We sell automation units from a catalogue to builders of wafer inspection and sorting machines, and to research labs.
We need a three-axis transfer robot (lift, turn and reach) that carries single wafers between cassettes and stations in clean air.

1. Volume is 200 a year. Works cost is at most €9,000 without the controller, and one-off tooling at most €10,000.
2. It hangs through the customer's deck, which has a 240 mm opening and three M6 threads on a 259.1 mm circle. It reaches at most 570 mm below the mounting face and weighs at most 28 kg.
3. It takes wafers of up to 300 mm and 130 g. The wafer's centre gets at least 450 mm from the turning axis, moving in a straight line without changing its heading.
4. Empty and folded, the arm turns within a 370 mm circle.
5. The lift travels at least 230 mm at 450 mm/s. The turn covers at least 450° at 360°/s. The reach runs at 1,000 mm/s.
6. At its lowest, the wafer lies at most 125 mm above the mounting face.
7. The wrist carries 3 kg. Its face takes our existing hands: four M4 on 50.8 mm, four M3 on 35.3 mm, and two 3 mm pins 25 mm apart.
8. One wafer hand is included, at most 4 mm thick where it enters a cassette. It grips with house vacuum, 0.8 bar below the room, and survives 30 N. A mapping sensor's lead must reach it.
9. Wafers are placed repeatably within 0.2 mm at full reach.
10. It suits an ISO class 5 room.
11. Our controller cabinet supplies 60 V and 400 W of rated motor power, and 24 V and 5 V for the rest, through two D-sub cables of shell size A. Vacuum arrives in a 4 mm tube.
12. The lift holds when power fails. An overrun at full speed, with 3 kg on the wrist, damages nothing.

# The design

## What has to move

With 3 kg on the wrist, the lift raises about 13 kg (estimated). At 1.1 m/s² that asks 13 × (9.81 + 1.1) = 142 N. At full reach, the turning arm, load and drive have about 0.41 kg m² (estimated).

The wafer itself weighs only 1.3 N, so the 3 kg sizes the drives; the fork has to stay straight under a wafer and survive 30 N.

## Long reach from a small circle

| Choice | Taken | Alternative | Why it loses |
|---|---|---|---|
| Reach | two equal links | straight slide | with the same hand its rail must reach 450 − 229 = 221 mm out, past the folded circle's 185 mm radius |
| Elbow and wrist | belts from the shoulder | a servo in each link | links 45 mm thick put the wafer 139 mm above the deck, and two more drives work against the cost aim |
| Lift motor | beside the screw | in line below it | 78 mm off the axis, its 60 mm frame would reach 108 mm out, past the cover's inside at 105.5 mm |
| Turn and reach gears | strain wave | planetary, 3 arcmin of play | 0.05° at 495 mm is 0.43 mm |
| Lines through the turn | coil | slip ring and rotary union | rubbing contacts in clean air, and more cost |

The folded circle allows links of 185 − 32 = 153 mm, since the elbow's end has a 32 mm radius. The reach asks for at least 111 mm, with the wafer's centre 229 mm beyond the wrist. I take 133.35 mm: the wafer gets out to 495 mm and the elbow sweeps 331 mm across.

## Two belts keep the hand straight

A 52-tooth pulley fixed to the column drives 26 teeth on the forearm, so the elbow turns back twice as fast as the shoulder. In the forearm, 16 teeth drive 32 at the wrist. The hand keeps its heading and the wrist follows a line through the column.

The shoulder's 23 Nm peak puts 11.5 Nm on the elbow, or 11.5 / 0.0207 = 556 N in the upper belt. The turn's peak asks 640 N with 3 kg on the fork (estimated). Thirteen teeth in mesh bear 13 × 3.75 N/mm × 15 mm = 731 N. Pulleys of 40 and 20 teeth would see 723 N and bear 563 N.

Each of these belts has a back idler on an eccentric. Shoulder, elbow and wrist each run on a matched pair of angular-contact bearings.

## Lift, turn and reach drives

**Lift.** A 16 mm ball screw of 10 mm lead turns at 2,700 rpm; a 5 mm lead would need 5,400 rpm from a 3,000 rpm motor. The 200 W servo gives 0.64 × 2π / 0.01 × 0.85 = 342 N, against 142 N. Through the 1:1 belt its brake must hold 127 × 0.01 / 2π = 0.20 Nm, to be checked against its rating.

The screw stands 78 mm off the column's axis. With the arm reaching to the other side, the rails see about 127 × 0.078 + 11 = 21 Nm. Blocks 61 mm apart take that with 170 N each. The turn's stop brings about 36 Nm about the vertical, or 205 N each across 88 mm; size 15 blocks are rated for several kN.

**Turn.** A 100 W servo drives a hollow size 17 reducer by a belt from 25 teeth to 24. Equal pulleys would need 3,060 rpm for 360°/s, 2% above the motor's rated speed; these need 3,060 × 24 / 25 = 2,938 rpm. The drive gives 0.32 × 51 × 0.7 × 24 / 25 = 11.0 Nm continuously and 32 Nm at peak. At 1,500°/s² the arm asks 0.41 × 26.2 = 10.7 Nm. The reducer's crossed-roller bearing carries the column alone, with about 11 + 3 × 0.267 × 6.28² × 0.42 = 24 Nm of tilt; catalogues allow some 60 Nm.

**Reach.** The same servo stands in the column on an 80:1 gearhead, rated at 7.8 Nm and 23 Nm peak. Moving 3 kg at 7.6 m/s² asks about 9 Nm at peak (estimated). At 215°/s the motor runs at 2,867 rpm.

## Stops beyond a full turn

Travel of 500° rules out a fixed peg. A pin under the hub drags a loose ring until its tab meets a shock absorber, 3° past either end. The overrun brings ½ × 0.41 × 6.28² = 8.1 J, and a motor still pushing adds 32 × 0.28 = 9 J; each absorber takes 20 J. The stop puts about 570 N (estimated) in the upper arm's belt, which bears 731 N. Polyurethane buffers of 6 J end the lift, whose overrun brings about 4.7 J (estimated). The shoulder's stop is a plain pin in an arc slot.

## A 3 mm fork

The fork is 3 mm thick and 3.4 mm over its three rubber rings. A wafer bends its 44 mm neck by 1.3 × 163³ / (3 × 71,700 × 99) = 0.26 mm. With 30 N at the wafer's centre, the stress at the mount's edge is 30 × 163 / 98.6 mm³ = 50 MPa, with the vacuum channel taken off the section.

The rings' 9 mm bores hold 3 × 63.6 × 0.08 = 15 N. At a friction of 0.5 that resists 7.6 N sideways, against about 3 N at full speed and acceleration.

## Lines and air

Eight lines climb the spine and reach the carriage in a rolling loop. Five go up through the reducer into a coil of 2.75 turns at 26.5 mm radius. Wound up, the coil closes to 26.5 × 2.75 / 3.45 = 21 mm; the former leaves room down to 19.75 mm. Unwound, it opens to about 38 mm (estimated); the column's 38.75 mm is too close to call, so a first coil must be turned from stop to stop, and shortened if it rubs. The vacuum tube and the sensor lead continue through hollow shoulder, elbow and wrist pivots.

The falling column displaces π/4 × 0.096² × 0.45 = 3.3 l/s. A filtered fan at the foot moves about 6 l/s (estimated), so air enters at the column's 0.75 mm gap instead of leaving there. The arm belts are a low-dust grade.

## Materials and processes at 200 a year

The tooling limit leaves room for one extrusion die, but not for casting tools. The mass limit settles aluminium: the spine's 2.2 litres weigh 6 kg, and would weigh 17 kg in steel.

| Pieces | Material | Process and what it asks |
|---|---|---|
| Spine | 6063-T6 | extruded; rail seats, ends and connector bay milled |
| Plates, carriage, links | 6061-T6 | milled; the links' pockets open from below, under lids |
| Flange, column, cap, gear housing | 6061-T6 | turned; the cap's bearing seats in one chucking |
| Theta hub, coupling, elbow hub, wrist pulley | 7075-T6 | turned, then milled |
| Blade mount, wafer fork | 7075-T6 | milled |
| Drive pulleys, shoulder pulley | 6061-T6 | turned; grooves milled |
| Cover, brackets | 5052-H32 | laser cut, then rolled or bent |
| Shoulder shaft, elbow post, wrist stub | stainless 303 | turned, drilled hollow |
| Duct, line guard, coil former and carrier | PA12 | nylon powder, no tooling |
| Liners | acetal | turned |
| Column seal | PTFE | turned |

Motors, reducers, screw, rails, bearings, belts, absorbers, sensors, fan and pneumatics are bought.

## Building and servicing it

The spine first gets its connector plate and circuit board, then rails and carriage, the theta drive, the base with the lift drive, and the head plate and flange. The arm is built on the bench with its column, coil and R motor. It is lowered onto the hub as one module, held by four screws, one set screw and five couplers.

An arm belt is changed with that module on the bench. The lift belt comes out through a hatch in the base.

## Check against the brief

The model below still lacks the changes I ask for under power failure and coasting; it can't be released before both are in.

- **Volume:** met; one die, otherwise no dedicated moulds. **Cost and tooling:** not costed; quotes must settle both before release. Belted joints, milled links and the single die serve both.
- **Deck:** met; the body is 216 mm across for 240 and 513.5 mm deep for 570, with M6 holes on 259.1 mm. **Mass:** met by estimate, 25 kg for 28.
- **Reach and straight path:** met, 495 mm for 450. **Folded circle:** met, 331 mm for 370; with the wrist 100 mm behind the axis, the fork's corners stay within 162 mm of it.
- **Travel:** met, 254 mm for 230 and 500° for 450°.
- **Speeds:** met; at full speed the motors of lift, turn and reach run at 2,700, 2,938 and 2,867 rpm, and are rated for 3,000. Speeding up, the turn asks 10.7 Nm of its 32 Nm peak.
- **Lowest wafer plane:** met, 112.4 mm for 125.
- **Wrist:** the face is met; 3 kg asks 142 of the lift's 342 N, and at peak 10.7 of the turn's 32 Nm and 9 of the reach's 23 Nm.
- **Hand:** met, 3.4 mm thick and about 3.7 mm with sag; 50 MPa at 30 N, where 7075-T6 yields near 500. A 300 mm wafer clears the mount by 13 mm, and is held with 7.6 N against 3 N. Vacuum and sensor lead reach it.
- **0.2 mm repeatability:** to be tested; the arm belts add their own stretch, which has to be worked out first, with the gears' hysteresis.
- **ISO class 5:** to be tested.
- **Supply:** met; 200 + 100 + 100 W at 60 V, 24 V and 5 V for the rest, two D-sub sockets and a 4 mm vacuum port.
- **Power failure:** missed. The brake holds the lift only while the lift belt is whole. If it breaks, 13 kg drop towards any hand under the arm. The brake must move from the motor to the ball screw, with a sensor that sets it when the screw stops following the motor; room and cost have to be worked out.
- **Overrun:** the turn is covered by calculation, 17 J of 20. The lift isn't yet: a motor still pushing with 600 N adds 4.2 J over 7 mm, and 8.9 J exceed the buffer's 6. The limit sensors must cut it within 1.5 mm, or 3.3 ms; otherwise the buffers must take 9 J. Reach is to be tested, as its stop pin has no buffer; the blow on pin and gearhead must be calculated before that.

Three limits stay open. With 3 kg out on the fork its tips sink about 6 mm, so heavy loads need another hand; the buyer has yet to be asked. A full-speed turning overrun in that state would make the upper belt jump: the controller must cap the speed for such loads, or the belt must be wider. And turn and reach have no brakes, and coast when power fails, with the fork's tips at up to 3.3 m/s. Relays must short both motors' phases through resistors once the drives are cut; the resistors have to be sized for a short run-on that spares the upper belt.

design.py (build123d, millimetres) builds the pieces and their assembly, and ends with product, the parts list, where each made piece names the folder of its shop programs. Its other words: bodies: what moves as one, the first standing still; joins: how the copies of a body hold; joints: a tree, each at 0 in the pose drawn; couples: gears, screws, belts and cables; followers: pushed along until they touch; cables: drawn only; order: each copy with the way it comes from, and how far; show: about six seconds of the product at work; stands: false if it is held, hung or bolted down; mounted: what a wall, door or bench holds; pushed: stays until it is moved on; yearly: how many are made in a year; spec: the ratings, loads, sizes and flows of such a product; drives: what moves each axis; tools: tool points with their payload; unit: two parts of one bought reducer or screw; tolerances: datums, sizes and fits that matter, by piece. Part 1 of 5:

FILE: design.py
"""Three-axis wafer handling robot, top mounted: lift (Z), turn (theta) and reach (R) with a belt-coupled two-link arm."""

from functools import cache
from math import acos, atan2, cos, degrees, dist, pi, radians, sin, tan

from build123d import *


def polar(radius, angle):
    return (radius * cos(radians(angle)), radius * sin(radians(angle)))


def circle_of(count, diameter, first=0, centre=(0, 0)):
    return [(centre[0] + x, centre[1] + y) for x, y in (polar(diameter / 2, first + k * 360 / count) for k in range(count))]


def both_sides(*points):
    return [(x, side * y) for x, y in points for side in (1, -1)]


# A seat is the place of a hole and of its screw: on the face, with -z into the work.
def downward(z, points):
    return [Pos(x, y, z) for x, y in points]


def upward(z, points):
    return [Pos(x, y, z) * Rot(180, 0, 0) for x, y in points]


def along_x(way, x, points):
    return [Pos(x, y, z) * Rot(0, -90 * way, 0) for y, z in points]


def radial(radius, z, angles):
    return [Rot(0, 0, a) * Pos(radius, 0, z) * Rot(0, 90, 0) for a in angles]


def sunk(seats, depth):
    return [seat * Pos(0, 0, -depth) for seat in seats]


# ---------------------------------------------------------------- Sizes

# Axes
LINK = 133.35
UPPER_ANGLE, FORE_ANGLE = -117.5, 141
HEADING = (UPPER_ANGLE + FORE_ANGLE) / 2
SHOULDER_ANGLE = UPPER_ANGLE - HEADING  # 0 with the arm straight
SHOULDER_TRAVEL, THETA_TRAVEL, STROKE = 165, 500, 254
LIFT = 7  # lowered, the forearm's top is 105 above the mounting face
OVERTRAVEL = 3  # to the stops, in mm or degrees
SCREW_LEAD, THETA_RATIO, R_RATIO = 10, 51, 80  # a 50:1 unit gives 51 with its circular spline as the output

# Shop standards
PITCH = {2.5: 0.45, 3: 0.5, 4: 0.7, 5: 0.8, 6: 1}
TAP_DRILL = {2.5: 2.05, 3: 2.5, 4: 3.3, 5: 4.2, 6: 5}
CLEARANCE = {2.5: 2.9, 3: 3.4, 4: 4.5, 5: 5.5, 6: 6.6}
COUNTERBORE = {3: 6.5, 4: 8, 5: 10, 6: 11}
CAP_HEAD = {3: 5.5, 4: 7, 5: 8.5, 6: 10}
HEX_KEY = {3: 2.5, 4: 3, 5: 4, 6: 5}
SUNK_HEAD = 2.24  # ISO 10642: head over thread
DRILL_POINT = 140
EDGE, LEAD_IN, SLIP, PRESS, BEARING_PRESS = 0.3, 0.5, 0.06, 0.08, 0.016
NIP = 0.2  # what clamps a bearing ring stands this far off its housing
LOCATE = 0.02  # the play of a pilot that lines up bearings
BOND = 0.03  # a bonded pin's hole is reamed this much over
PIN_PRESS, PIN_OVER = 0.02, 0.008  # a pressed pin's hole is reamed this much under, and an m6 pin is this much over
CUT_PLAY = 0.3  # beside a laser-cut edge

# Belts and pulleys of the 5GT profile
# A tooth bears 3.75 N a mm of width: 730 N on the 13 teeth in mesh at the elbow, and 380 N at the post
# The upper belt is asked for 490 N by theta's peak torque with 3 kg on the wrist, 640 N with 3 kg on the fork, and 555 N by the shoulder's peak
BELT_PITCH, BELT_BACK, CORD_HEIGHT, UPPER_BELT_W, FORE_BELT_W, DRIVE_BELT_W = 5, 1.88, 0.57, 15, 12, 9
TOOTH_H, TOOTH_TIP_R, TOOTH_FLANK_R, TOOTH_OFFSET, GROOVE_ROUND = 1.93, 1.44, 2.54, 1.03, 0.5
ARM_PLAY, DRIVE_PLAY = 0.02, 0.08  # of a groove round the belt's tooth, before anodising
LONG_GROOVE_R = 1.51  # the upper belt's grooves need a cutter of 3; they are round, with the same play at the flanks
SHOULDER_TEETH, ELBOW_TEETH, POST_TEETH, WRIST_TEETH, DRIVE_TEETH = 52, 26, 16, 32, 24
THETA_MOTOR_TEETH = 25  # one more than on the reducer keeps the motor within its rated speed
UPPER_BELT_L, FORE_BELT_L, Z_BELT_L, THETA_BELT_L = 480, 400, 235, 250
UPPER_TRACK, FORE_TRACK, DRIVE_TRACK = (571.5, 586.5), (606.7, 619), (1.5, 12)  # the teeth's lower and upper ends
PULLEY_H, PULLEY_HUB_D, PULLEY_SET, PULLEY_SET_ANGLES = 21, 32, 17, (0, 90)
# Glass cord of this pitch bears a back idler of 32 and a pulley of 14 teeth
IDLER_D, IDLER_RIM_D, IDLER_BOSS_D, UPPER_IDLER_X, FORE_IDLER_X = 32, 35, 11, 72, 64
IDLER_SCREW = {UPPER_BELT_W: (5, 20), FORE_BELT_W: (4, 16)}  # by the belt's width: size, length
# Pretensions of 340 N in the upper arm and 190 N in the forearm keep the return runs taut at those loads
# An eccentric lengthens or shortens its belt's path by over 2 mm; the upper belt stretches by 2 mm, half of which its idler's place allows for
UPPER_STRETCH = 1
ECCENTRICITY, ECCENTRIC_NECK_D, ECCENTRIC_D, ECCENTRIC_FLATS = 2.5, 15, 18, 16
SHAFT_FLAT = 0.5

# Body
BODY_R, BODY_H = 108, 513.5
COVER_T, COVER_SINK = 2.5, 7.8  # thick enough to countersink
FRAME_R = BODY_R - COVER_T
FLANGE_D, FLANGE_T, FLANGE_BORE, FLANGE_ROUND = 277, 15, 101, 2
DECK_HOLES = circle_of(3, 259.1, 80)
SEAM_ANGLE, SEAM_GAP, COVER_SCREW_ANGLE, COVER_GAP = 52, 1.2, 59, 0.5
COVER_SCREW_Z = [36 + 110 * k for k in range(5)]
COVER_KEY = 10  # the far row's lowest screw stands this much higher, so that the cover goes on one way only
COVER_SCREWS = [(side * COVER_SCREW_ANGLE, z + COVER_KEY * (side > 0 and z == COVER_SCREW_Z[0])) for z in COVER_SCREW_Z for side in (-1, 1)]
VENT_D, VENT_ANGLE, VENT_Z = 5, 90, 60
VENT_HOLES = [(8 * (i - 3.5), VENT_Z + 7 * (k - 3.5)) for i in range(8) for k in range(8)]  # round the cover, height
PANEL_X, PANEL_T, PANEL_H, PANEL_W = 88, 2, 94, 118
PLUG_Y, PLUG_Z, JACK_SPAN, JACK_H = -45, (32, 72.5), 33.3, 4  # D-sub shell size A
JACKS = [(PLUG_Y, z + side * JACK_SPAN / 2) for z in PLUG_Z for side in (-1, 1)]
HOOD_L, PLUG_L = 30, 54
PANEL_SCREWS = [(y, z) for y in (-28, 52) for z in (36, 78)]
INLET = (-20, 22)  # vacuum port

# Frame
BASE_T, HEAD_T = 10, 12.5
HEAD_Z = BODY_H - HEAD_T
SPINE_X, WING_X, WING_Y = 76.5, 43, 64
BASE_SCREWS = both_sides((52, 72), (68, 71))
HEAD_SCREWS = both_sides((52, 72), (90, 34))
FRAME_DOWELS = both_sides((51, 85))
FLANGE_SCREWS = both_sides((29, 80), (-67, 52))
FLANGE_DOWEL = [(-85, 0)]
# Base and head plate are placed by the dowel beside the ball screw, the flange by its pilot; each is clocked by a dowel in a slot that points there
SLOT_DOWEL, DATUM_DOWEL = FRAME_DOWELS
PIN_SLOT_W, PIN_SLOT_L, FLANGE_SLOT_DEPTH = 5 + LOCATE, 7, 8.5
BASE_SLOT = downward(BASE_T, [SLOT_DOWEL])[0] * Rot(0, 0, 90)
HEAD_SLOT = upward(0, [SLOT_DOWEL])[0] * Rot(0, 0, 90)
FLANGE_SLOT = upward(0, FLANGE_DOWEL)[0]
SEAL_ROOM, SEAL_DEPTH, SEAL_D, SEAL_GAP, SEAL_T, FLANGE_PILOT = 116, 5.5, 115.6, 0.75, 3.8, 1.5
STOP_RELIEF = 5  # under the head plate
BOARD_T, BOARD_RELIEF, BOARD_Y, BOARD_Z = 1.6, 3.5, (-54, 52), (10.5, 94)
BOARD_SCREWS = [(47.5, 16), (47.5, 88)]
FAN_W, FAN_T, FAN_Y, FILTER_T, BRACKET_T, BRACKET_FOOT = 60, 25, 90, 3, 2, 42
DUCT_T, EARTH_AT, LUG_T = 1.5, (14, 122), 0.8
FAN_HOLES = both_sides((25, 25), (-25, 25))
BRACKET_SCREWS = [(-20, 55), (20, 55)]
VALVE_X, VALVE_L, VALVE_H, SWITCH_Y = 2, 40, 21, 14
VALVE_HOLES = [(6, 4), (34, -4)]

# Lift
RAIL_X, RAIL_Y, RAIL_Z, RAIL_L, RAIL_W, RAIL_H = 78, 44, 99, 400, 15, 12.5  # size 15 profile rail
RAIL_HOLES = [20 + 60 * k for k in range(7)]
BLOCK_H, BLOCK_W, BLOCK_L, BLOCK_Z = 24, 34, 56.8, (145, 206)
BLOCK_HOLES = both_sides((13, 13), (-13, 13))
SCREW_AT, SCREW_D = (0, -78), 16
Z_MOTOR_R, Z_CENTRES = 69.5, (Z_BELT_L - DRIVE_TEETH * BELT_PITCH) / 2
Z_MOTOR_ANGLE = -90 - degrees(acos((Z_MOTOR_R**2 + SCREW_AT[1]**2 - Z_CENTRES**2) / (2 * Z_MOTOR_R * -SCREW_AT[1])))
Z_MOTOR_XY = polar(Z_MOTOR_R, Z_MOTOR_ANGLE)
Z_BELT_ANGLE = degrees(atan2(Z_MOTOR_XY[1] - SCREW_AT[1], Z_MOTOR_XY[0] - SCREW_AT[0]))
TAKE_UP = 1  # each way, in the slots of both belted motors
HATCH_R, HATCH_LEDGE, HATCH_EAR, HATCH_SCREWS = (26, 23), 1.5, 11, [(-77, -33), (27, -68)]  # under the motor's and the screw's pulley
Z_PLATE_Z, PLATE_T, POST_D = 40, 8, 12
Z_PLATE_TOP = Z_PLATE_Z + PLATE_T
Z_POSTS, Z_POST_D, POST_SINK = [(32, -86), (19, -47), (-86, -12), (-38, -2)], 13, 2
Z_PULLEY_Z, THRUST_Z, THRUST_D, THRUST_CAP_T, COLLAR_H = 16, 51, 48, 4, 7
THRUST_SCREWS, THRUST_PILOT, SCREW_END_D = circle_of(4, 39, 20), 30, 10
FLOAT_Z = HEAD_Z + 0.5
NUT_CIRCLE = 38  # DIN 69051 flange nut; four of its six holes are used
NUT_SCREWS = circle_of(4, NUT_CIRCLE, 45)
KEYS, KEY_L, KEY_Z = {14: (5, 3, 2.3), 10: (3, 1.8, 1.4)}, 16, 11.5  # DIN 6885, by shaft: width, depth in the shaft, depth in the hub
END_WASHER, END_THREAD = (4.3, 20, 1.25), 10  # bore, outside, thickness
# A buffer takes 6 J in 7 mm; the lift with 3 kg at full speed brings 3.7 J, and 1 J more by its fall. Nothing else meets within that stroke
BUFFER_D, BUFFER_H, BUFFER_STUD = 15, 15, 8
LOWER_BUFFER, UPPER_BUFFER, TONGUE_X = (65, -10), (-30, -74), 71.5
BUFFER_BLOCK_L, BUFFER_BLOCK_W, BUFFER_BLOCK_H, BUFFER_SCREWS = 19.5, 18, 36, [(0, 6.5), (0, 18)]
FLAG_Y, FLAG_Z, FLAG_D = 20, 150, 6
LIMIT_SET = (FLAG_D + OVERTRAVEL) / 2  # the pin's edge trips a limit halfway from the stroke's end to the buffer
Z_SENSORS = [FLAG_Z - LIFT - LIMIT_SET, FLAG_Z + 10, FLAG_Z - LIFT + STROKE + LIMIT_SET]  # lower limit, home, upper limit
SENSOR_HOLE, SENSOR_L = 13, 19
SENSOR_LANES, LEAD_LIFT = (-7.5, -10.5, -22), 1.3  # the sensors' leads on the spine: across, and over its face
LEAD_CLIP_Z, LEAD_CLIP_W, LEAD_CLIP_T, LEAD_CLIP_HOLE = [145 + 80 * k for k in range(4)], 7, 1, 5.5

# Carriage and theta drive
PLATE_X, CARRIAGE_T, CARRIAGE_Y, CARRIAGE_Z = 44, 10, 62, 117
DATUM_W, DATUM_H = 6, 3  # the rib on the carriage plate's back
HEAD_LOW, HEAD_MID, HEAD_TOP, HEAD_BOSS_R, HEAD_FRONT = 204, 225, 236, 47, -38
CARRIAGE_SCREWS = [(side * RAIL_Y + y, z + dz) for side in (1, -1) for z in BLOCK_Z for y, dz in BLOCK_HOLES]
SHELF_SCREWS, SHELF_SINK = both_sides((PLATE_X + 4.5, RAIL_Y)), 0.2
EAR_T, EAR_SCREWS = 12, [(52, 210), (-52, 210)]
REDUCER_Z, REDUCER_D, REDUCER_L, OUTPUT_D, OUTPUT_H, INPUT_D = 207, 80, 24, 64, 15, 25  # size 17 hollow strain wave unit; its own bearing carries the column
REDUCER_SCREWS = circle_of(6, 74, 30)
OUTPUT_SCREWS = circle_of(8, 54, 22.5)
HUB_Z, HUB_D, HUB_BORE, HUB_ROOM, HUB_FLANGE_Z, HUB_FLOOR_Z = 216, 70, 28, 64, 241.5, 246
THETA_SENSOR_Z, HOME_FLAT, SENSOR_GAP, SENSOR_SEAT = 219.5, 1.5, 0.6, HEAD_BOSS_R - 0.5
STOP_T, STOP_D, TAB_R, TAB_W, TAB_NECK = 5, 101, 59, 14, 11  # TAB_R: to the centre of the round nose
DRAG_R, DRAG_D, DRAG_L, DRAG_SUNK = 42.5, 6, 16, 11
TAB_SWING, STOP_ANGLE = 104, 120  # each way from +x: where the tab meets a shock absorber, and where that bottoms
DRAG_ARC = THETA_TRAVEL / 2 + OVERTRAVEL - TAB_SWING
# At full reach and speed, with 3 kg on the wrist, arm and drive (0.41 kg m2) bring 8.2 J, and 8.9 J more if the motor pushes on at its peak
# An absorber takes 20 J; it spreads the 8.2 J over 16 degrees, which is 36 Nm on the column and 570 N in the upper belt
ABSORBER_R, ABSORBER_D, ABSORBER_PITCH, ABSORBER_L, ABSORBER_STROKE, ABSORBER_BUTTON = 58, 14, 1, 69, 16, (10, 4)
STOP_LUG, STOP_LUG_W, STOP_LUG_TOP, TROUGH_START, TROUGH_H = (16, 40), 21, 248, -14, 5  # lug and trough lie along the absorber, from where it is nearest the axis
THETA_MOTOR_ANGLE = 150
THETA_MOTOR_XY = polar((THETA_BELT_L - (THETA_MOTOR_TEETH + DRIVE_TEETH) / 2 * BELT_PITCH) / 2, THETA_MOTOR_ANGLE)
THETA_PLATE_Z, THETA_PULLEY_Z = 151, 182
THETA_POSTS, POST_PILOT_D, POST_PILOT_H = [(20, 55), (-28, 55), (-66, 2)], 9, 1.7
GUIDE_D, GUIDE_SEAT, GUIDE_BORE, GUIDE_L, GUIDE_LAP, GUIDE_FLAT, GUIDE_LOCK_L = 17.6, 16, 13, 112, 12, 1, 10
COUPLER_L, COUPLER_BACK, UNION_D, UNION_PITCH, UNION_FLATS = 20, 9, 8, 0.75, 10
COUPLER_SIZES = {"R encoder": (12, 5), "R motor": (8, 7), "R home": (8, 5), "mapper": (10, 5)}
# Across and down the bracket; the steps stagger the plugs, so that they pass the reducer's bore one behind the other
COUPLER_SPOTS = {"R encoder": (8, 13), "R motor": (10.5, 21.5), "R home": (8, 34.5), "mapper": (8, 42), "vacuum": (-8, 42)}
COUPLER_BRACKET_AT, COUPLER_BRACKET_W, COUPLER_BRACKET_H = (-7, 43), 36, 49
LUG_X, CLAMP_SCREW_Y, CLAMP_H, CLAMP_Z = -20, 70, 13, (150, 275)
CLAMP_SPAN, CLAMP_GAP, BUNDLE_H = (5, 23.6), 9.5, 7
LANES, ROWS = [CLAMP_SCREW_Y + 7.4 + 4.6 * k for k in range(4)], (2.3, 5.6)
CABLE_GUIDE_Y, CABLE_GUIDE_W, CABLE_GUIDE_H, CABLE_GUIDE_FOOT, CABLE_GUIDE_SCREWS = 84, 22, 78, 14, [(-6, -8.5), (6, -8.5)]

# Column and R drive
COLUMN_D, CAP_Z, CAP_T = 96, 553, 7.5
COLUMN_Z, COLUMN_BORE, COLUMN_TUBE, SPIGOT_H = 258, 86, 82, 14
COLUMN_SCREW_Z, COLUMN_SCREW_ANGLES = (265, 484), (0, 90, 180, 270)
HOUSING_Z, HOUSING_TOP, HOUSING_BORE, HOUSING_FLOOR = 470, 547, 70, 10
CABLE_HOLE_R, R_SENSOR_Y, R_SENSOR_D, R_SENSOR_L = 31, -29.5, 4, 25
GEAR_W, GEAR_T, GEAR_PILOT, GEAR_OUT_D, GEAR_OUT_H, ADAPTER_T = 53, 16, 48, 33, 21, 10  # size 14 strain wave gearhead
GEAR_SCREWS, GEAR_OUT_SCREWS = circle_of(4, 62, 45), circle_of(6, 25.5, 30)
CAM_SCREW = radial(8, -12, [0])
COUPLING_Z = HOUSING_Z + GEAR_OUT_H
COUPLING_D, COUPLING_T, COUPLING_H, COLLET_D, STUB_D = 38, 8, 26, 18, 14
SLIT_W, SLIT_L, R_FLAG_Z, R_FLAG_L = 1.5, 15.5, 495, 25
CLAMP_COLLAR_D, CLAMP_COLLAR_W, COLLAR_SCREW = 36, 13, along_x(-1, 5, [(13.2, 0)])
CLAMP_COLLAR_Z = COUPLING_Z + COUPLING_H - CLAMP_COLLAR_W / 2
# Diameter, height and angle: for the collar's key and the lines, for the flag pin, and for the sensor's feeler gauge
HOUSING_WINDOWS, COLLAR_ANGLE = [(22, CLAMP_COLLAR_Z, 45), (22, 500, 225), (10, 494, 270)], 25
CAP_LOW, CAP_BOSS_D, CAP_BOSS_Z = 545, 44, 578
CAP_SCREWS, SUN_SCREWS = circle_of(6, 78, 15), circle_of(4, 58, 45)
SUN_FACE, SUN_RIM_BORE, SUN_SINK = 583.8, 69, 9  # the shoulder pulley's face inside its toothed rim
SHAFT_Z, SHAFT_BORE, SHAFT_WINDOW_Z, SHAFT_WINDOW_D = 492, 15, 528, 10
SHAFT_FLANGE_D, SHAFT_FLANGE_Z, SHAFT_TOP = 46, 580, 586
SHAFT_SCREWS, ARC_SLOT_R, ARC_SLOT_H = circle_of(4, 37, 45), 28.2, 4.3

# Theta's coil: five lines side by side, wound on a standing former under the R motor
POWER_D, ENCODER_D, LEAD_D, TUBE_D = 4.5, 4, 2.5, 3
RIBBON = {"R encoder": ENCODER_D, "R motor": POWER_D, "mapper": LEAD_D, "vacuum": TUBE_D, "R home": LEAD_D}  # from below
RIBBON_W = sum(RIBBON.values())
# From stop to stop the coil's radius runs from 21 to 38; former and column leave it 19.75 to 38.75
COIL_R, COIL_TURNS, COIL_PITCH, COIL_Z = 26.5, 2.75, 23, 274.5
COIL_END = COIL_Z + COIL_TURNS * COIL_PITCH
FORMER_D, FORMER_WALL, FORMER_TOP, FORMER_NECK_D, FORMER_WINDOW_Z = 35, 2, 342, 24, 320
SNAIL_X, SNAIL_R, SNAIL_W, SNAIL_WALL = 12.5, 13.5, 5.2, 1.2  # the bend that leads the lines from the axis into the coil
SNAIL_ANGLE = degrees(atan2(SNAIL_R, SNAIL_X))
PIVOT_D, PIVOT_L, PIVOT_FLOAT, INSERT_D, INSERT_L = 4, 8, 1.2, 4, 6
STANDOFF_L, STANDOFF_CIRCLE = 60, 70
CARRIER_TOP, CARRIER_T, CARRIER_D, CHEEK_T, CHEEK_Y = HOUSING_Z - STANDOFF_L, 6, 79, 4.5, (-11, 5)
COUPLER_AT, UNION_AT = (26.5, 19), (31.5, 4)  # on the carrier
COIL_CLAMP_SCREWS = [(28.5, 0), (36.5, 0)]

# Arm
UPPER_Z, UPPER_H, UPPER_R = 561, 35, (50, 32)
FORE_Z, FORE_H, FORE_R = 597.5, 28, (31.5, 31.5)
ARM_ROUND, ARM_BEVEL, JOINT_GAP = 1.5, 0.5, 0.5
UPPER_ROOM, FORE_ROOM, UPPER_ROOF, FORE_ROOF = (43.4, 22.7), (15, 28), 7.5, 2.5
UPPER_SEAT, FORE_SEAT = 5.5, 1  # the depth of a post's seat in its well
UPPER_WAY, FORE_WAY = (-20, -25.8, 4.5), (-19.5, -27.2, 3.5)  # a corner added to each well, where the belt's straight run leaves it
LINE_ANGLE, LINE_BEND = -13, 9.3  # in both links the lines pass the idler at this angle
CABLE_WAY_L, CABLE_WAY_ROOF, BRIDGE_X, BRIDGE_SCREWS = 76, 3, 49, both_sides((0, 9.5))  # in the upper arm
GUARD_WAY, GUARD_ENDS = [(0, 0), polar(68, LINE_ANGLE), (106, 0), (LINK, 0)], (13.7, 114)
GUARD_BORE, GUARD_WALL, GUARD_DROP, GUARD_LEVELS = (6.8, 3.7), 1.2, 22, (4.3, 23.7)  # levels: of the lines, over the forearm's underside
GUARD_TOP, GUARD_EAR, GUARD_SCREWS = 7.2, (6.4, 2), [(27, -22), (62, -25.3)]
LID_T, LID_RIM, LID_END = 2.5, 1.5, LINK - 14
UPPER_LID_START, FORE_LID_START = 22, 10
UPPER_LID_SCREWS = both_sides((50, 38.4), (106, 30.6))
FORE_LID_SCREWS = both_sides((36, 24), (86, 26))
WELL_D, FLOOR_T, FOOT_D, FOOT_H, POST_BORE = 55, 3, 34, 6, 10.5
FOOT_SCREWS = circle_of(4, 27, 45)
LINER_BORE, LINER_COLLAR_D, LINER_GRIP = 8.5, 13.6, 8
ELBOW_FLANGE_T, ELBOW_RECESS, ELBOW_NECK_D, ELBOW_NECK_W, NUT_ROOM_D, NUT_ROOM_H = 7, 3.5, 36, 3, 31, 3.5
ELBOW_SCREWS = [polar(23.2, a) for a in (60, 120, 180, 240, 300)]
# Shoulder, elbow and wrist each run on a matched pair of 25 degree angular contact bearings, back to back, with the preload ground into their rings;
# the contact angle spreads the wrist's pair to 19 mm
BEARING_71805, BEARING_71803, BEARING_6901 = (25, 37, 7), (17, 26, 5), (12, 24, 6)  # bore, outside, width
BEARING_7001, BEARING_6000 = (12, 28, 8), (10, 26, 8)
JOURNAL_H = FOOT_H + 1.5  # from a post's foot to its lower bearing
ELBOW_LOW, ELBOW_TOP = UPPER_Z + FLOOR_T + JOURNAL_H, FORE_Z + ELBOW_RECESS
ELBOW_HIGH = ELBOW_TOP - NUT_ROOM_H
WRIST_LOW, WRIST_TOP, WRIST_PILOT = FORE_Z + FLOOR_T + JOURNAL_H, 622, 41
POST_SEAT_D, POST_HUB_D, POST_PULLEY_Z, POST_SET_Z, POST_TOP = 14, 19.5, 601.5, 604.1, 617
ARM_NUT, SHOULDER_NUT = (17, 1, 23, 21, 3), (25, 1.5, 35, 32, 7)  # thread, pitch, outside, flats, height
STUB_TOP = WRIST_TOP + ARM_NUT[4]

# Servos: frame, stator length, pilot, shaft, shaft length, bolt circle, screw, screws
SERVO_200, SERVO_100 = (60, 62, 50, 14, 30, 70, 5, 4), (40, 66, 30, 8, 25, 46, 4, 2)
SERVO_FLANGE, BRAKE_L, ENCODER_L = 6, 30, 24

# Hand
WRIST_D, WRIST_Z, WRIST_BORE = 67, 630, 16
WRIST_M4, WRIST_M3, WRIST_PINS = circle_of(4, 50.8, 45), circle_of(4, 35.3, 45), circle_of(2, 25, 90)
WRIST_PIN_D, WRIST_PIN_POSITION = 3, 0.02  # each pair of pin holes is reamed in one set-up, within that zone
TIMING_R, TIMING_ANGLES, TIMING_PLAY, TIMING_SINK = 17, (20, 110, 200, 290), 6, 3.3
WRIST_SCREWS = [polar(TIMING_R, angle) for angle in TIMING_ANGLES]
MOUNT_R, MOUNT_T, MOUNT_L, MOUNT_BEVEL, MOUNT_REBATE = 38, 6, 66, 3, 2.5
HAND_LUG_ANGLE, HAND_LUG_AT, LUG_ROOM_W, LUG_ROOM_H = 135, WRIST_M3[1], 8, 3  # the hand's earth lug
BLADE_T, BLADE_L, BLADE_ROOT, BLADE_W, NECK_W, FINGER_W = 3, 258, 36, 70, 44, 14
NECK_X, FORK_X, CROTCH_X = (150, 196), 216, 224
# Three rubber rings carry the wafer. At 0.8 bar they clamp it with 15 N, and at a friction of 0.5 hold 8 N and 0.25 Nm;
# full speed and acceleration together ask 3 N and 0.08 Nm
PAD_D, PAD_BORE, PAD_T, PAD_H = 12, 9, 1, 0.4
PADS = both_sides((246, (BLADE_W - FINGER_W) / 2)) + [(194, 0)]
BRANCH_X, CHANNEL_W, CHANNEL_H, FOIL_W, FOIL_T = 208, 3.4, 1.3, 8, 0.3
BLADE_SCREWS = both_sides((43, 22), (57, 22))
PORT_X, BARB_H = 55, 5

# Where the links stand
ELBOW_XY = polar(LINK, UPPER_ANGLE)
WRIST_XY = tuple(a + b for a, b in zip(ELBOW_XY, polar(LINK, FORE_ANGLE)))
ON_COLUMN = Rot(0, 0, HEADING)
ON_UPPER = Rot(0, 0, UPPER_ANGLE)
ON_FORE = Pos(*ELBOW_XY) * Rot(0, 0, FORE_ANGLE)
ON_HAND = Pos(*WRIST_XY) * Rot(0, 0, HEADING)
ON_POST, ON_STUB, ON_SCREW = ON_UPPER * Pos(LINK, 0), ON_FORE * Pos(LINK, 0), Pos(*SCREW_AT)
Z_MOTOR = Pos(*Z_MOTOR_XY, Z_PLATE_TOP) * Rot(0, 0, Z_MOTOR_ANGLE - 90) * Rot(180, 0, 0)
THETA_MOTOR = Pos(*THETA_MOTOR_XY, THETA_PLATE_Z) * Rot(0, 0, THETA_MOTOR_ANGLE - 180)
CARRIER_ANGLE = HEADING + 45
FORMER_ANGLE = CARRIER_ANGLE - 360 * COIL_TURNS - SNAIL_ANGLE
ON_CARRIER, ON_FORMER = Rot(0, 0, CARRIER_ANGLE), Rot(0, 0, FORMER_ANGLE)
R_MOTOR = ON_CARRIER * Pos(0, 0, HOUSING_Z - GEAR_T - ADAPTER_T)
ON_BOARD = Plane((SPINE_X, 0, 0), x_dir=(0, -1, 0), z_dir=(-1, 0, 0)).location
ON_FAN = Pos(0, FAN_Y, VENT_Z) * Rot(90, 0, 0)
ON_CABLE_GUIDE = Pos(LUG_X - BRACKET_T, CABLE_GUIDE_Y) * Rot(0, 0, -90)
FAR_PLUGS = [Pos(280, -308, 8) * Rot(0, 0, 2) * Rot(-90, 0, 0), Pos(224, -268, 8) * Rot(0, 0, -26) * Rot(-90, 0, 0)]
COIL_AT = (208, -245)
MAPPER_PLUG = (-47, -4, 626.5)

MOTOR_HEADERS = {"Z motor": (26, 82), "R motor": (13, 82), "theta motor": (0, 76)}
ENCODER_HEADERS = {"Z encoder": (24, 62), "R encoder": (-14, 66), "theta encoder": (-14, 56)}
SENSOR_HEADERS = {"Z lower": (24, 52), "Z home": (12, 52), "Z upper": (0, 52), "R home": (-30, 76), "theta home": (-30, 66), "vacuum switch": (-14, 40)}
SUPPLY_HEADERS = {"valve": (18, 40), "fan": (-30, 40)}
BRAKE_HEADER, MAPPER_HEADER, EARTH_HEADER, HEADER_H = (10, 61), (-29, 56), (-14, 80), 11
BOARD_LOCK_D = 3.2
VH_PITCH, VH_OFFSET = 3.96, 0.55


# ---------------------------------------------------------------- Features


def outline(*corners):
    """A polygon; a third number at a corner is its radius."""
    with BuildSketch() as sketch:
        Polygon(*[c[:2] for c in corners], align=None)
        for x, y, radius in (c for c in corners if len(c) > 2):
            fillet(sketch.vertices().sort_by_distance((x, y, 0))[0], radius)
    return sketch.sketch


def symmetric(*corners):
    """An outline from its half at +y."""
    return outline(*[(c[0], -c[1], *c[2:]) for c in corners], *[c for c in corners[::-1] if c[1]])


def discs(diameter, points=((0, 0),)):
    with BuildSketch() as sketch:
        with Locations(*points):
            Circle(diameter / 2)
    return sketch.sketch


def window(x0, x1, y0, y1, radius=0):
    return outline(*[(*corner, radius) if radius else corner for corner in ((x0, y0), (x1, y0), (x1, y1), (x0, y1))])


def hexagon(flats):
    return outline(*circle_of(6, flats / cos(pi / 6)))


def arc_slot(radius, width, first, sweep):
    with BuildSketch() as sketch:
        SlotArc(Edge.make_circle(radius, start_angle=first, end_angle=first + sweep), width)
    return sketch.sketch


def slots(width, points, angle):
    with BuildSketch() as sketch:
        with Locations(*points):
            SlotCenterToCenter(2 * TAKE_UP, width, rotation=angle)
    return sketch.sketch


def strokes(width, runs):
    """Round-ended strips, each from one point to another."""
    with BuildSketch() as sketch:
        for start, end in runs:
            SlotCenterPoint((Vector(start) + Vector(end)) / 2, end, width)
    return sketch.sketch


def pad(sketch, low, high, plane=Plane.XY, mode=Mode.ADD):
    extrude(plane.offset(low) * sketch, amount=high - low, dir=plane.z_dir, mode=mode)


def pocket(sketch, low, high, plane=Plane.XY):
    pad(sketch, low, high, plane, Mode.SUBTRACT)


def half_section(*corners, base=0):
    """A lathe profile of (diameter, height) corners; a third number is a corner's chamfer. base is the height of the piece's origin."""
    points = [Vector(c[0] / 2, c[1] - base) for c in corners]
    path = []
    for k, (corner, point) in enumerate(zip(corners, points)):
        neighbours = (points[k - 1], points[(k + 1) % len(points)])
        path += [point + (other - point).normalized() * corner[2] for other in neighbours] if len(corner) > 2 else [point]
    return Plane.XZ * outline(*[(p.X, p.Y) for p in path])


def turned(*corners, base=0, mode=Mode.ADD):
    revolve(half_section(*corners, base=base), Axis.Z, mode=mode)


def sleeve(bore, outside, low, high, edge=EDGE):
    turned((bore, low, edge), (outside, low, edge), (outside, high, edge), (bore, high, edge))


def holes(seats, *steps):
    """A stepped hole of (diameter, depth) corners at each seat."""
    with BuildPart() as tool:
        turned((0, -steps[0][1]), *[(d, -depth) for d, depth in steps], *([(0, -steps[-1][1])] if steps[-1][0] else []))
    with Locations(*seats):
        add(tool.part, mode=Mode.SUBTRACT)


def drill_tip(diameter, depth):
    return [(diameter, depth), (0, depth + diameter / 2 / tan(radians(DRILL_POINT / 2)))]


def drilled(seats, diameter, depth):
    holes(seats, (diameter, 0), (diameter, depth))


def tapped(seats, size, depth):
    """A blind thread, with the tap drill's run-out under it."""
    holes(seats, (size, 0), (size, depth), (TAP_DRILL[size], depth), *drill_tip(TAP_DRILL[size], depth + 2 * PITCH[size]))


def reamed(seats, size, depth, play=0):
    holes(seats, (size + play, 0), (size + play, depth), (size - 0.2, depth), *drill_tip(size - 0.2, depth + 0.6))


def counterbored(seats, size, depth, head_depth):
    holes(seats, (COUNTERBORE[size], 0), (COUNTERBORE[size], head_depth), (CLEARANCE[size], head_depth), (CLEARANCE[size], depth))


def countersunk(seats, size, depth, below=0):
    rim = SUNK_HEAD * size + 2 * below
    holes(seats, (rim, 0), (CLEARANCE[size], (rim - CLEARANCE[size]) / 2), (CLEARANCE[size], depth))


def bored(seats, diameter, depth):
    """A seat or pilot bore with its lead-in."""
    holes(seats, (diameter + 2 * EDGE, 0), (diameter, EDGE), (diameter, depth))


def pin_slot(out=0):
    with BuildSketch() as sketch:
        SlotOverall(PIN_SLOT_L + 2 * out, PIN_SLOT_W + 2 * out)
    return sketch.sketch


def slotted(seat, depth):
    """A dowel's slot with its lead-in, long along the seat's x."""
    with BuildPart() as tool:
        extrude(pin_slot(), amount=-depth)
        extrude(pin_slot(EDGE), amount=-EDGE, taper=45)
    with Locations(seat):
        add(tool.part, mode=Mode.SUBTRACT)


def pulley_d(teeth):
    return round(teeth * BELT_PITCH / pi - 2 * CORD_HEIGHT, 2)


def core_d(teeth):
    """Just under a pulley's grooves."""
    return pulley_d(teeth) - 2 * TOOTH_H - 0.5


def belt_tooth(play=0):
    """Stands on the belt's inner face at x = 0, and points to -x."""
    lean = degrees(acos(TOOTH_OFFSET / (TOOTH_FLANK_R - TOOTH_TIP_R)))
    tip_centre = Vector(TOOTH_TIP_R - TOOTH_H, 0)
    flank_centre = tip_centre + Vector(polar(TOOTH_FLANK_R - TOOTH_TIP_R, lean - 90))
    with BuildSketch() as sketch:
        with BuildLine():
            flank = CenterArc(flank_centre, TOOTH_FLANK_R + play, 80, 10 + lean)
            mirror(about=Plane.XZ)
            CenterArc(tip_centre, TOOTH_TIP_R + play, 90 + lean, 180 - 2 * lean)
            Line(flank @ 0, ((flank @ 0).X, -(flank @ 0).Y))
        make_face()
    return sketch.sketch


def long_groove():
    return discs(2 * LONG_GROOVE_R, [(LONG_GROOVE_R - TOOTH_H - ARM_PLAY, 0)])


def toothed_rim(teeth, groove):
    """A pulley's ring of teeth, with the mouths of its grooves rounded."""
    radius = pulley_d(teeth) / 2
    with BuildSketch() as sketch:
        Circle(radius)
        with PolarLocations(radius, teeth):
            add(groove, mode=Mode.SUBTRACT)
        fillet([v for v in sketch.vertices() if dist((v.X, v.Y), (0, 0)) > radius - 0.01], GROOVE_ROUND)
        Circle(core_d(teeth) / 2 - 0.3, mode=Mode.SUBTRACT)
    return sketch.sketch


def key_outline(shaft):
    with BuildSketch() as sketch:
        SlotOverall(KEY_L, KEYS[shaft][0], rotation=90)
    return sketch.sketch


def keyway(shaft, z):
    """In a shaft, on its +x side."""
    pocket(Pos(0, z) * key_outline(shaft), shaft / 2 - KEYS[shaft][1], shaft / 2, Plane.YZ)


def belt_spans(wheels, out=0):
    """The straight runs of a belt, anticlockwise round wheels (x, y, radius); a wheel on the belt's back has a negative radius."""
    spans = []
    for (x0, y0, r0), (x1, y1, r1) in zip(wheels, wheels[1:] + wheels[:1]):
        normal = Vector(polar(1, degrees(atan2(y1 - y0, x1 - x0) - acos((r0 - r1) / dist((x0, y0), (x1, y1))))))
        spans.append((Vector(x0, y0) + normal * (r0 + out), Vector(x1, y1) + normal * (r1 + out)))
    return spans


def wrapped(wheels, out=0):
    """The area inside a line drawn taut round the wheels."""
    spans = belt_spans(wheels, out)
    with BuildSketch() as sketch:
        with BuildLine():
            for (start, end), (onward, _) in zip(spans, spans[1:] + spans[:1]):
                Line(start, end)
                TangentArc(end, onward, tangent=end - start)
        make_face()
    return sketch.sketch


def belt_length(wheels):
    spans = belt_spans(wheels, CORD_HEIGHT)
    ways = [atan2((end - start).Y, (end - start).X) for start, end in spans]
    wraps = [(r + CORD_HEIGHT) * ((ways[k] - ways[k - 1]) % (2 * pi if r > 0 else -2 * pi)) for k, (_, _, r) in enumerate(wheels)]
    return sum((end - start).length for start, end in spans) + sum(wraps)


def arm_wheels(near_teeth, far_teeth, length, idler_x):
    """A link's two pulleys, and its idler where it draws a belt of that length taut."""
    pulleys = [(0, 0, pulley_d(near_teeth) / 2), (LINK, 0, pulley_d(far_teeth) / 2)]
    settings = [pulleys + [(idler_x, y / 10, -IDLER_D / 2 - BELT_BACK)] for y in range(50, 200)]
    return min(settings, key=lambda wheels: abs(belt_length(wheels) - length))


def elbow_timing():
    """The angle from the forearm to a groove of the elbow hub: with the arm straight, the taut belt's straight run then meshes on both pulleys."""
    more = SHOULDER_TEETH - ELBOW_TEETH
    normal = acos(more * BELT_PITCH / (2 * pi * LINK))
    pitches = LINK * sin(normal) / (BELT_PITCH * (1 + UPPER_STRETCH / UPPER_BELT_L)) - more * normal / (2 * pi)
    return round((round(pitches) - pitches) * 360 / ELBOW_TEETH)


def idler_rise(belt_w):
    """From a belt's lower edge to its idler's bearing."""
    return (belt_w - BEARING_6901[2]) / 2


def idler_track(belt_w):
    return -idler_rise(belt_w) - 0.15, belt_w - idler_rise(belt_w) + 0.15


def eccentric_head(belt_w):
    """The hexagon's lower and upper face; it is as high as the head of the screw in it."""
    high = -idler_rise(belt_w) - 1.5
    return high - IDLER_SCREW[belt_w][0], high


def link_outline(radii, inset=0):
    return wrapped([(0, 0, radii[0]), (LINK, 0, radii[1])], -inset)


def d_shell(grow=0):
    """The D of a D-sub of shell size A, long along x."""
    x, y = 13 + grow, 4.2 + grow
    return outline((-x, -y, 2.5), (x, -y, 2.5), (x - 1.5, y, 2.5), (-x + 1.5, y, 2.5))


UPPER_WHEELS = arm_wheels(SHOULDER_TEETH, ELBOW_TEETH, UPPER_BELT_L + UPPER_STRETCH, UPPER_IDLER_X)
FORE_WHEELS = arm_wheels(POST_TEETH, WRIST_TEETH, FORE_BELT_L, FORE_IDLER_X)
UPPER_IDLER, FORE_IDLER = UPPER_WHEELS[2][:2], FORE_WHEELS[2][:2]
UPPER_BELT_Z, FORE_BELT_Z = (sum(UPPER_TRACK) - UPPER_BELT_W) / 2, (sum(FORE_TRACK) - FORE_BELT_W) / 2
IDLERS = [ON_UPPER * Pos(*UPPER_IDLER, UPPER_BELT_Z + idler_rise(UPPER_BELT_W)), ON_FORE * Pos(*FORE_IDLER, FORE_BELT_Z + idler_rise(FORE_BELT_W))]
BRIDGE_SEAT = Rot(0, 0, LINE_ANGLE) * Pos(BRIDGE_X, 0, UPPER_H - UPPER_ROOF)
MOTOR_SHAFT_END = Z_PLATE_TOP - SERVO_200[4] - Z_PULLEY_Z  # above its pulley's lower face
LOWER_BUFFER_Z = HEAD_MID - LIFT - OVERTRAVEL - BUFFER_H
ON_BUFFER_BLOCK = Pos(SPINE_X, LOWER_BUFFER[1], LOWER_BUFFER_Z - BUFFER_BLOCK_H)
STOP_SEATS = [Rot(0, 0, side * STOP_ANGLE) * Pos(ABSORBER_R, side * STOP_LUG[1], HEAD_TOP + STOP_T / 2) * Rot(-90 * side, 0, 0) for side in (1, -1)]  # on the lugs' backs
STOP_THREAD = STOP_LUG[1] - STOP_LUG[0] + 6
ABSORBER_SET = STOP_LUG[1] + TAB_R * sin(radians(STOP_ANGLE - TAB_SWING)) - TAB_W / 2  # from there to the button's face
GUIDE_TOP = THETA_PLATE_Z + GUIDE_L
GUIDE_LOCK = radial(GUIDE_SEAT / 2 - SHAFT_FLAT, PLATE_T / 2, [FORMER_ANGLE + 180])  # on the guide tube's flat
COIL_CLAMP_X = COIL_R + POWER_D / 2 + CLAMP_GAP - BUNDLE_H
COIL_CLAMP_SEAT = Plane((COIL_CLAMP_X, 0, COIL_END + (RIBBON_W - sum(CLAMP_SPAN)) / 2), x_dir=(0, 0, 1), z_dir=(1, 0, 0)).location
ON_COUPLER_BRACKET = Pos(*COUPLER_BRACKET_AT) * Rot(0, 180, 0)
DRAG_AT = polar(DRAG_R, 180 - HEADING)
COVER_SEATS = [seat for angle, z in COVER_SCREWS for seat in radial(BODY_R, z, [angle])]
RAIL_SCREWS = [(y, RAIL_Z + z) for y in (RAIL_Y, -RAIL_Y) for z in RAIL_HOLES]
SENSOR_SCREWS = [(FLAG_Y - SENSOR_HOLE, z) for z in Z_SENSORS]
LEAD_CLIP_SCREWS = [(SENSOR_LANES[2] + LEAD_CLIP_HOLE, z) for z in LEAD_CLIP_Z]
WING_CLAMPS = [(CLAMP_SCREW_Y, z) for z in CLAMP_Z]


def servo_holes(servo):
    return circle_of(servo[7], servo[5], 45)


def motor_slots(motor, servo, angle):
    """Pilot and screws slide along the belt's run."""
    pocket(slots(servo[2] + 0.1, [tuple(motor.position)[:2]], angle), 0, PLATE_T)
    pocket(slots(CLEARANCE[servo[6]], [tuple((motor * Pos(*hole)).position)[:2] for hole in servo_holes(servo)], angle), 0, PLATE_T)


# ---------------------------------------------------------------- Frame


def beyond_seams():
    """The sector that the cover leaves open."""
    return symmetric((0, 0), polar(2 * BODY_R, SEAM_ANGLE))


def body_outline():
    """The body's round, set back where the cover lies."""
    sector = beyond_seams()
    with BuildSketch() as sketch:
        Circle(BODY_R)
        add(sector, mode=Mode.INTERSECT)
        Circle(FRAME_R)
    return sketch.sketch


def hatch(out=0):
    return wrapped([(*centre, radius) for centre, radius in zip((Z_MOTOR_XY, SCREW_AT), HATCH_R)], out)


def hatch_lid_outline(play=0):
    middle, ears = hatch(HATCH_LEDGE + play), strokes(HATCH_EAR + 2 * play, zip((Z_MOTOR_XY, SCREW_AT), HATCH_SCREWS))
    with BuildSketch() as sketch:
        add(middle)
        add(ears)
    return sketch.sketch


def make_hatch_lid():
    with BuildPart() as plate:
        pad(hatch_lid_outline(), 0, LID_T)
        countersunk(upward(0, HATCH_SCREWS), 3, LID_T)
    return plate.part


def make_base_plate():
    """The Z belt and both its pulleys come out through the hatch."""
    with BuildPart() as plate:
        pad(body_outline(), 0, BASE_T)
        pocket(window(PANEL_X, 2 * BODY_R, -BODY_R, BODY_R), 0, BASE_T)
        pocket(hatch(), 0, BASE_T)
        pocket(hatch_lid_outline(CUT_PLAY), 0, LID_T)
        drilled(downward(BASE_T, HATCH_SCREWS), 3, BASE_T)  # M3
        counterbored(upward(0, BASE_SCREWS), 6, BASE_T, 6.2)
        drilled(downward(BASE_T, [DATUM_DOWEL]), 5, BASE_T)  # reamed
        slotted(BASE_SLOT, BASE_T)
        bored(downward(BASE_T, Z_POSTS), Z_POST_D, POST_SINK)
        drilled(downward(BASE_T, Z_POSTS), 5, BASE_T)  # M5
        drilled(downward(BASE_T, BRACKET_SCREWS), 4, BASE_T)  # M4
        drilled(downward(BASE_T, [(VALVE_X + x, row + y) for row in (INLET[0], SWITCH_Y) for x, y in VALVE_HOLES]), 3, BASE_T)  # M3
    return plate.part


def make_spine():
    """An extrusion whose back is part of the body's round. Heights count from the robot's foot."""
    with BuildPart() as spine:
        pad(body_outline(), BASE_T, HEAD_Z)
        pocket(symmetric((-BODY_R, BODY_R), (WING_X, BODY_R), (WING_X, WING_Y, 1), (SPINE_X, WING_Y, 2)), BASE_T, HEAD_Z)
        # Rail seats; the inner shoulder locates the rail
        for side in (1, -1):
            pocket(window(*sorted((side * (RAIL_Y - RAIL_W / 2), side * (RAIL_Y + RAIL_W / 2 + 1))), RAIL_Z - 6, BODY_H, 5.5), SPINE_X, RAIL_X, Plane.YZ)
        # Connector bay
        pocket(window(PANEL_X, BODY_R, -BODY_R, BODY_R), BASE_T, PANEL_H)
        pocket(window(BOARD_Y[0] - 1, RAIL_Y - 9, 0, PANEL_H + 2, 6), SPINE_X, SPINE_X + BOARD_RELIEF, Plane.YZ)
        pocket(window(PLUG_Y - 8, PLUG_Y + 8, 0, PANEL_H - 0.5, 4.5), SPINE_X, PANEL_X, Plane.YZ)
        drilled(along_x(-1, PANEL_X, PANEL_SCREWS + BOARD_SCREWS), 3, PANEL_X - SPINE_X)  # M3
        drilled(along_x(-1, PANEL_X, [INLET]), 5, PANEL_X - SPINE_X)  # M5
        # Inner face
        tapped(along_x(1, RAIL_X, RAIL_SCREWS), 4, 10)
        tapped(along_x(1, SPINE_X, SENSOR_SCREWS + LEAD_CLIP_SCREWS), 3, 7)
        tapped([ON_BUFFER_BLOCK * seat for seat in along_x(1, 0, BUFFER_SCREWS)], 5, 12.5)
        tapped(along_x(1, WING_X, WING_CLAMPS), 4, 11)
        tapped(along_x(1, SPINE_X, [EARTH_AT]), 4, 9)  # earth point, masked for anodising
        # Cover screws and ends
        tapped(sunk(COVER_SEATS, COVER_T), 4, 8)
        tapped(upward(BASE_T, BASE_SCREWS), 6, 14)
        tapped(downward(HEAD_Z, HEAD_SCREWS), 6, 16)
        holes(upward(BASE_T, FRAME_DOWELS) + downward(HEAD_Z, FRAME_DOWELS), (5, 0), *drill_tip(5, 8.6))  # reamed
    return spine.part


def by_absorber(out, along, *radius, side=1):
    """A corner so far outside a shock absorber's axis, and so far along it."""
    x, y, _ = (Rot(0, 0, STOP_ANGLE) * Pos(ABSORBER_R + out, along)).position
    return (x, side * y, *radius)

def make_head_plate():
    clear = STOP_LUG_W / 2 + 1.5
    with BuildPart() as plate:
        pad(body_outline(), 0, HEAD_T)
        pocket(discs(FLANGE_BORE + 3), 0, HEAD_T)
        pocket(symmetric(by_absorber(clear, 90), by_absorber(clear, 0, 6.5), (0, 0)), 0, STOP_RELIEF)  # the theta stop rises into this when the upper buffer is squeezed
        bored(downward(HEAD_T, [(0, 0)]), SEAL_ROOM, SEAL_DEPTH)
        bored(downward(HEAD_T, [SCREW_AT]), BEARING_6000[1], HEAD_T)
        counterbored(downward(HEAD_T, HEAD_SCREWS), 6, HEAD_T, 6.5)
        drilled(downward(HEAD_T, FLANGE_SCREWS), CLEARANCE[5], HEAD_T)
        drilled(downward(HEAD_T, [UPPER_BUFFER]), 4, HEAD_T)  # M4
        drilled(downward(HEAD_T, [DATUM_DOWEL] + FLANGE_DOWEL), 5, HEAD_T)  # reamed
        slotted(HEAD_SLOT, HEAD_T)
    return plate.part


def make_top_flange():
    with BuildPart() as flange:
        turned((FLANGE_BORE, -FLANGE_PILOT, EDGE), (SEAL_ROOM - SLIP, -FLANGE_PILOT, EDGE), (SEAL_ROOM - SLIP, 0), (FLANGE_D, 0, LEAD_IN),
               (FLANGE_D, FLANGE_T), (FLANGE_BORE, FLANGE_T, LEAD_IN))
        fillet(flange.edges().filter_by(GeomType.CIRCLE).group_by(Axis.Z)[-1].sort_by(SortBy.RADIUS)[-1], FLANGE_ROUND)
        counterbored(downward(FLANGE_T, DECK_HOLES), 6, FLANGE_T, 6.5)
        bored(downward(FLANGE_T, DECK_HOLES), COUNTERBORE[6], 1)
        bored(upward(0, DECK_HOLES), CLEARANCE[6], 1)
        tapped(upward(0, FLANGE_SCREWS), 5, 10)
        slotted(FLANGE_SLOT, FLANGE_SLOT_DEPTH)
    return flange.part


def make_cover():
    """Its cut edges are broken on the outside, where a hand meets them. Heights count from the robot's foot."""
    vent = [seat for run, z in VENT_HOLES for seat in radial(BODY_R + EDGE, z, [VENT_ANGLE + degrees(run / BODY_R)])]
    with BuildPart() as cover:
        pad(discs(2 * BODY_R), COVER_GAP, BODY_H - COVER_GAP)
        pocket(discs(2 * FRAME_R), 0, BODY_H)
        pocket(symmetric((0, 0), polar(2 * BODY_R, SEAM_ANGLE + degrees(SEAM_GAP / BODY_R))), 0, BODY_H)
        chamfer(cover.faces().sort_by(SortBy.AREA)[-1].edges(), EDGE)
        holes(COVER_SEATS, (COVER_SINK, 0), (CLEARANCE[4], (COVER_SINK - CLEARANCE[4]) / 2), (CLEARANCE[4], 2 * COVER_T))
        holes(vent, (VENT_D + 4 * EDGE, 0), (VENT_D, 2 * EDGE), (VENT_D, 2 * COVER_T))
    return cover.part


def make_connector_plate():
    """Lies flat: x is across the robot, y its height."""
    with BuildPart() as plate:
        pad(window(-PANEL_W / 2, PANEL_W / 2, COVER_GAP, PANEL_H - COVER_GAP, 2), 0, PANEL_T)
        for z in PLUG_Z:
            pocket(Pos(PLUG_Y, z) * Rot(0, 0, -90) * d_shell(0.6 + CUT_PLAY), 0, PANEL_T)
        drilled(downward(PANEL_T, JACKS), 3.2, PANEL_T)
        drilled(downward(PANEL_T, PANEL_SCREWS), CLEARANCE[3], PANEL_T)
        drilled(downward(PANEL_T, [INLET]), 12, PANEL_T)
    return plate.part


def angle_strip(foot, height, width):
    """Sheet bent once; the upright's inner face is at y = 0."""
    t = BRACKET_T
    pad(outline((-foot, 0), (t, 0, 2 * t), (t, height), (0, height), (0, t, t), (-foot, t)), -width / 2, width / 2, Plane.YZ)


def make_fan_bracket():
    """The fan sits on the upright's inner face."""
    t, half, centre = BRACKET_T, FAN_W / 2 + 2, VENT_Z - BASE_T
    with BuildPart() as bracket:
        angle_strip(BRACKET_FOOT, centre + half, 2 * half)
        pocket(discs(FAN_W - 4, [(0, centre)]), -t, 0, Plane.XZ)
        pocket(discs(CLEARANCE[4], [(x, centre + z) for x, z in FAN_HOLES]), -t, 0, Plane.XZ)
        drilled(downward(t, [(x, y - FAN_Y) for x, y in BRACKET_SCREWS]), CLEARANCE[4], t)
    return bracket.part


def make_fan_duct():
    """Leads the filtered air to the vent, so that it can't run back to the fan. Its floor is at y = 0."""
    half, floor = FAN_W / 2 + 3, FAN_Y + BRACKET_T + FILTER_T
    with BuildPart() as duct:
        pad(window(-half, half, -half, half, 3), floor - BODY_R, 0, Plane.XZ)
        pocket(window(DUCT_T - half, half - DUCT_T, DUCT_T - half, half - DUCT_T, 1.5), floor - BODY_R, -DUCT_T, Plane.XZ)
        pad(discs(2 * (FRAME_R - 2 * CUT_PLAY), [(0, -floor)]), -half, half, mode=Mode.INTERSECT)
        pocket(discs(FAN_W - 4), -DUCT_T, 0, Plane.XZ)
        pocket(discs(CLEARANCE[4], FAN_HOLES), -DUCT_T, 0, Plane.XZ)
    return duct.part


def make_column_seal():
    """A gap seal, centred by its seat so that it can't rub. The fan draws air inward through the gap."""
    bore = COLUMN_D + 2 * SEAL_GAP
    with BuildPart() as seal:
        turned((bore, 0, 0.8), (SEAL_D, 0, EDGE), (SEAL_D, SEAL_T, EDGE), (bore, SEAL_T, 0.8))
    return seal.part


def make_cable_clamp():
    """A saddle over two rows of four lines, beside its screw."""
    with BuildPart() as clamp:
        pad(window(-5, 26, -4, 4, 1), 0, CLAMP_H)
        pocket(window(*CLAMP_SPAN, -5, 5), 0, CLAMP_GAP)
        drilled(downward(CLAMP_H, [(0, 0)]), CLEARANCE[4], CLAMP_H)
    return clamp.part


# ---------------------------------------------------------------- Lift


def make_z_motor_plate():
    with BuildPart() as plate:
        pad(outline((-120, -4), (-120, -120), (41, -120), (41, -70, 20), (25, -38, 10), (-36, 8, 10)), 0, PLATE_T)
        pad(discs(2 * FRAME_R - 4), 0, PLATE_T, mode=Mode.INTERSECT)
        motor_slots(Z_MOTOR, SERVO_200, Z_BELT_ANGLE)
        bored(downward(PLATE_T, [SCREW_AT]), THRUST_PILOT, PLATE_T)
        drilled([ON_SCREW * seat for seat in downward(PLATE_T, THRUST_SCREWS)], 4, PLATE_T)  # M4
        bored(upward(0, Z_POSTS), Z_POST_D, POST_SINK)
        counterbored(downward(PLATE_T, Z_POSTS), 5, PLATE_T, POST_SINK)
    return plate.part


def spacer(bore, outside, height, edge=EDGE):
    with BuildPart() as ring:
        sleeve(bore, outside, 0, height, edge)
    return ring.part


def make_z_post():
    """Its ends sit in bored seats, and so place the ball screw's thrust bearing on the dowelled base."""
    return spacer(CLEARANCE[5], Z_POST_D - LOCATE, Z_PLATE_Z - BASE_T + 2 * POST_SINK)


def make_thrust_housing():
    seat, floor = BEARING_7001[1], THRUST_Z - Z_PLATE_TOP
    top = floor + 2 * BEARING_7001[2] + 1 - NIP
    with BuildPart() as housing:
        turned((23, -3, EDGE), (THRUST_PILOT - LOCATE, -3, LEAD_IN), (THRUST_PILOT - LOCATE, 0), (THRUST_D, 0, EDGE), (THRUST_D, top, EDGE), (seat, top, LEAD_IN), (seat, floor), (23, floor))
        drilled(downward(top, THRUST_SCREWS), CLEARANCE[4], top)
    return housing.part


def make_thrust_cap():
    """Its spigot clamps the outer rings of the thrust pair."""
    spigot = BEARING_7001[1] - 0.1
    with BuildPart() as cap:
        turned((23, 0), (spigot, 0, EDGE), (spigot, 1), (THRUST_D, 1, EDGE), (THRUST_D, THRUST_CAP_T, EDGE), (23, THRUST_CAP_T, EDGE))
        drilled(downward(THRUST_CAP_T, THRUST_SCREWS), CLEARANCE[4], THRUST_CAP_T)
    return cap.part


def make_thrust_collar():
    return spacer(BEARING_7001[0] + 0.1, 17, COLLAR_H)


def drive_pulley(bore, teeth=DRIVE_TEETH):
    """Teeth between a short seat and the hub; the motors' pulleys carry a flange on each."""
    hub, core, (low, high) = PULLEY_HUB_D + PRESS, core_d(teeth), DRIVE_TRACK
    with BuildPart() as pulley:
        turned((bore, 0, LEAD_IN), (hub, 0, EDGE), (hub, low), (core, low), (core, high), (hub, high), (hub, PULLEY_H, LEAD_IN), (bore, PULLEY_H, LEAD_IN))
        pad(toothed_rim(teeth, belt_tooth(DRIVE_PLAY)), low, high)
        drilled(radial(hub / 2, PULLEY_SET, PULLEY_SET_ANGLES), 4, (hub - bore) / 2 + 1)  # M4
    return pulley.part


def keyed_pulley(bore):
    """The lift hangs on these: a key drives each, and a washer on the shaft's end keeps it on."""
    width, _, depth = KEYS[bore]
    with BuildPart() as pulley:
        add(drive_pulley(bore))
        pocket(window(0, bore / 2 + depth, -width / 2, width / 2), 0, PULLEY_H)
    return pulley.part


def make_z_motor_pulley():
    bore = SERVO_200[3]
    with BuildPart() as pulley:
        add(keyed_pulley(bore))
        bored(upward(0, [(0, 0)]), END_WASHER[1] + 1, MOTOR_SHAFT_END)
        bored(upward(MOTOR_SHAFT_END, [(0, 0)]), bore, 1)
    return pulley.part


def make_screw_pulley():
    return keyed_pulley(SCREW_END_D)


def make_pulley_flange():
    with BuildPart() as flange:
        turned((PULLEY_HUB_D, 0), (43.5, 0), (43.5, DRIVE_TRACK[0], EDGE), (PULLEY_HUB_D, DRIVE_TRACK[0], EDGE))
    return flange.part


def make_buffer_block():
    """Its back lies on the spine at x = 0."""
    with BuildPart() as block:
        pad(window(-BUFFER_BLOCK_L, 0, -BUFFER_BLOCK_W / 2, BUFFER_BLOCK_W / 2), 0, BUFFER_BLOCK_H)
        counterbored(along_x(1, -BUFFER_BLOCK_L, BUFFER_SCREWS), 5, BUFFER_BLOCK_L, 5.5)
        tapped(downward(BUFFER_BLOCK_H, [(LOWER_BUFFER[0] - SPINE_X, 0)]), 4, BUFFER_STUD + 1.5)
    return block.part
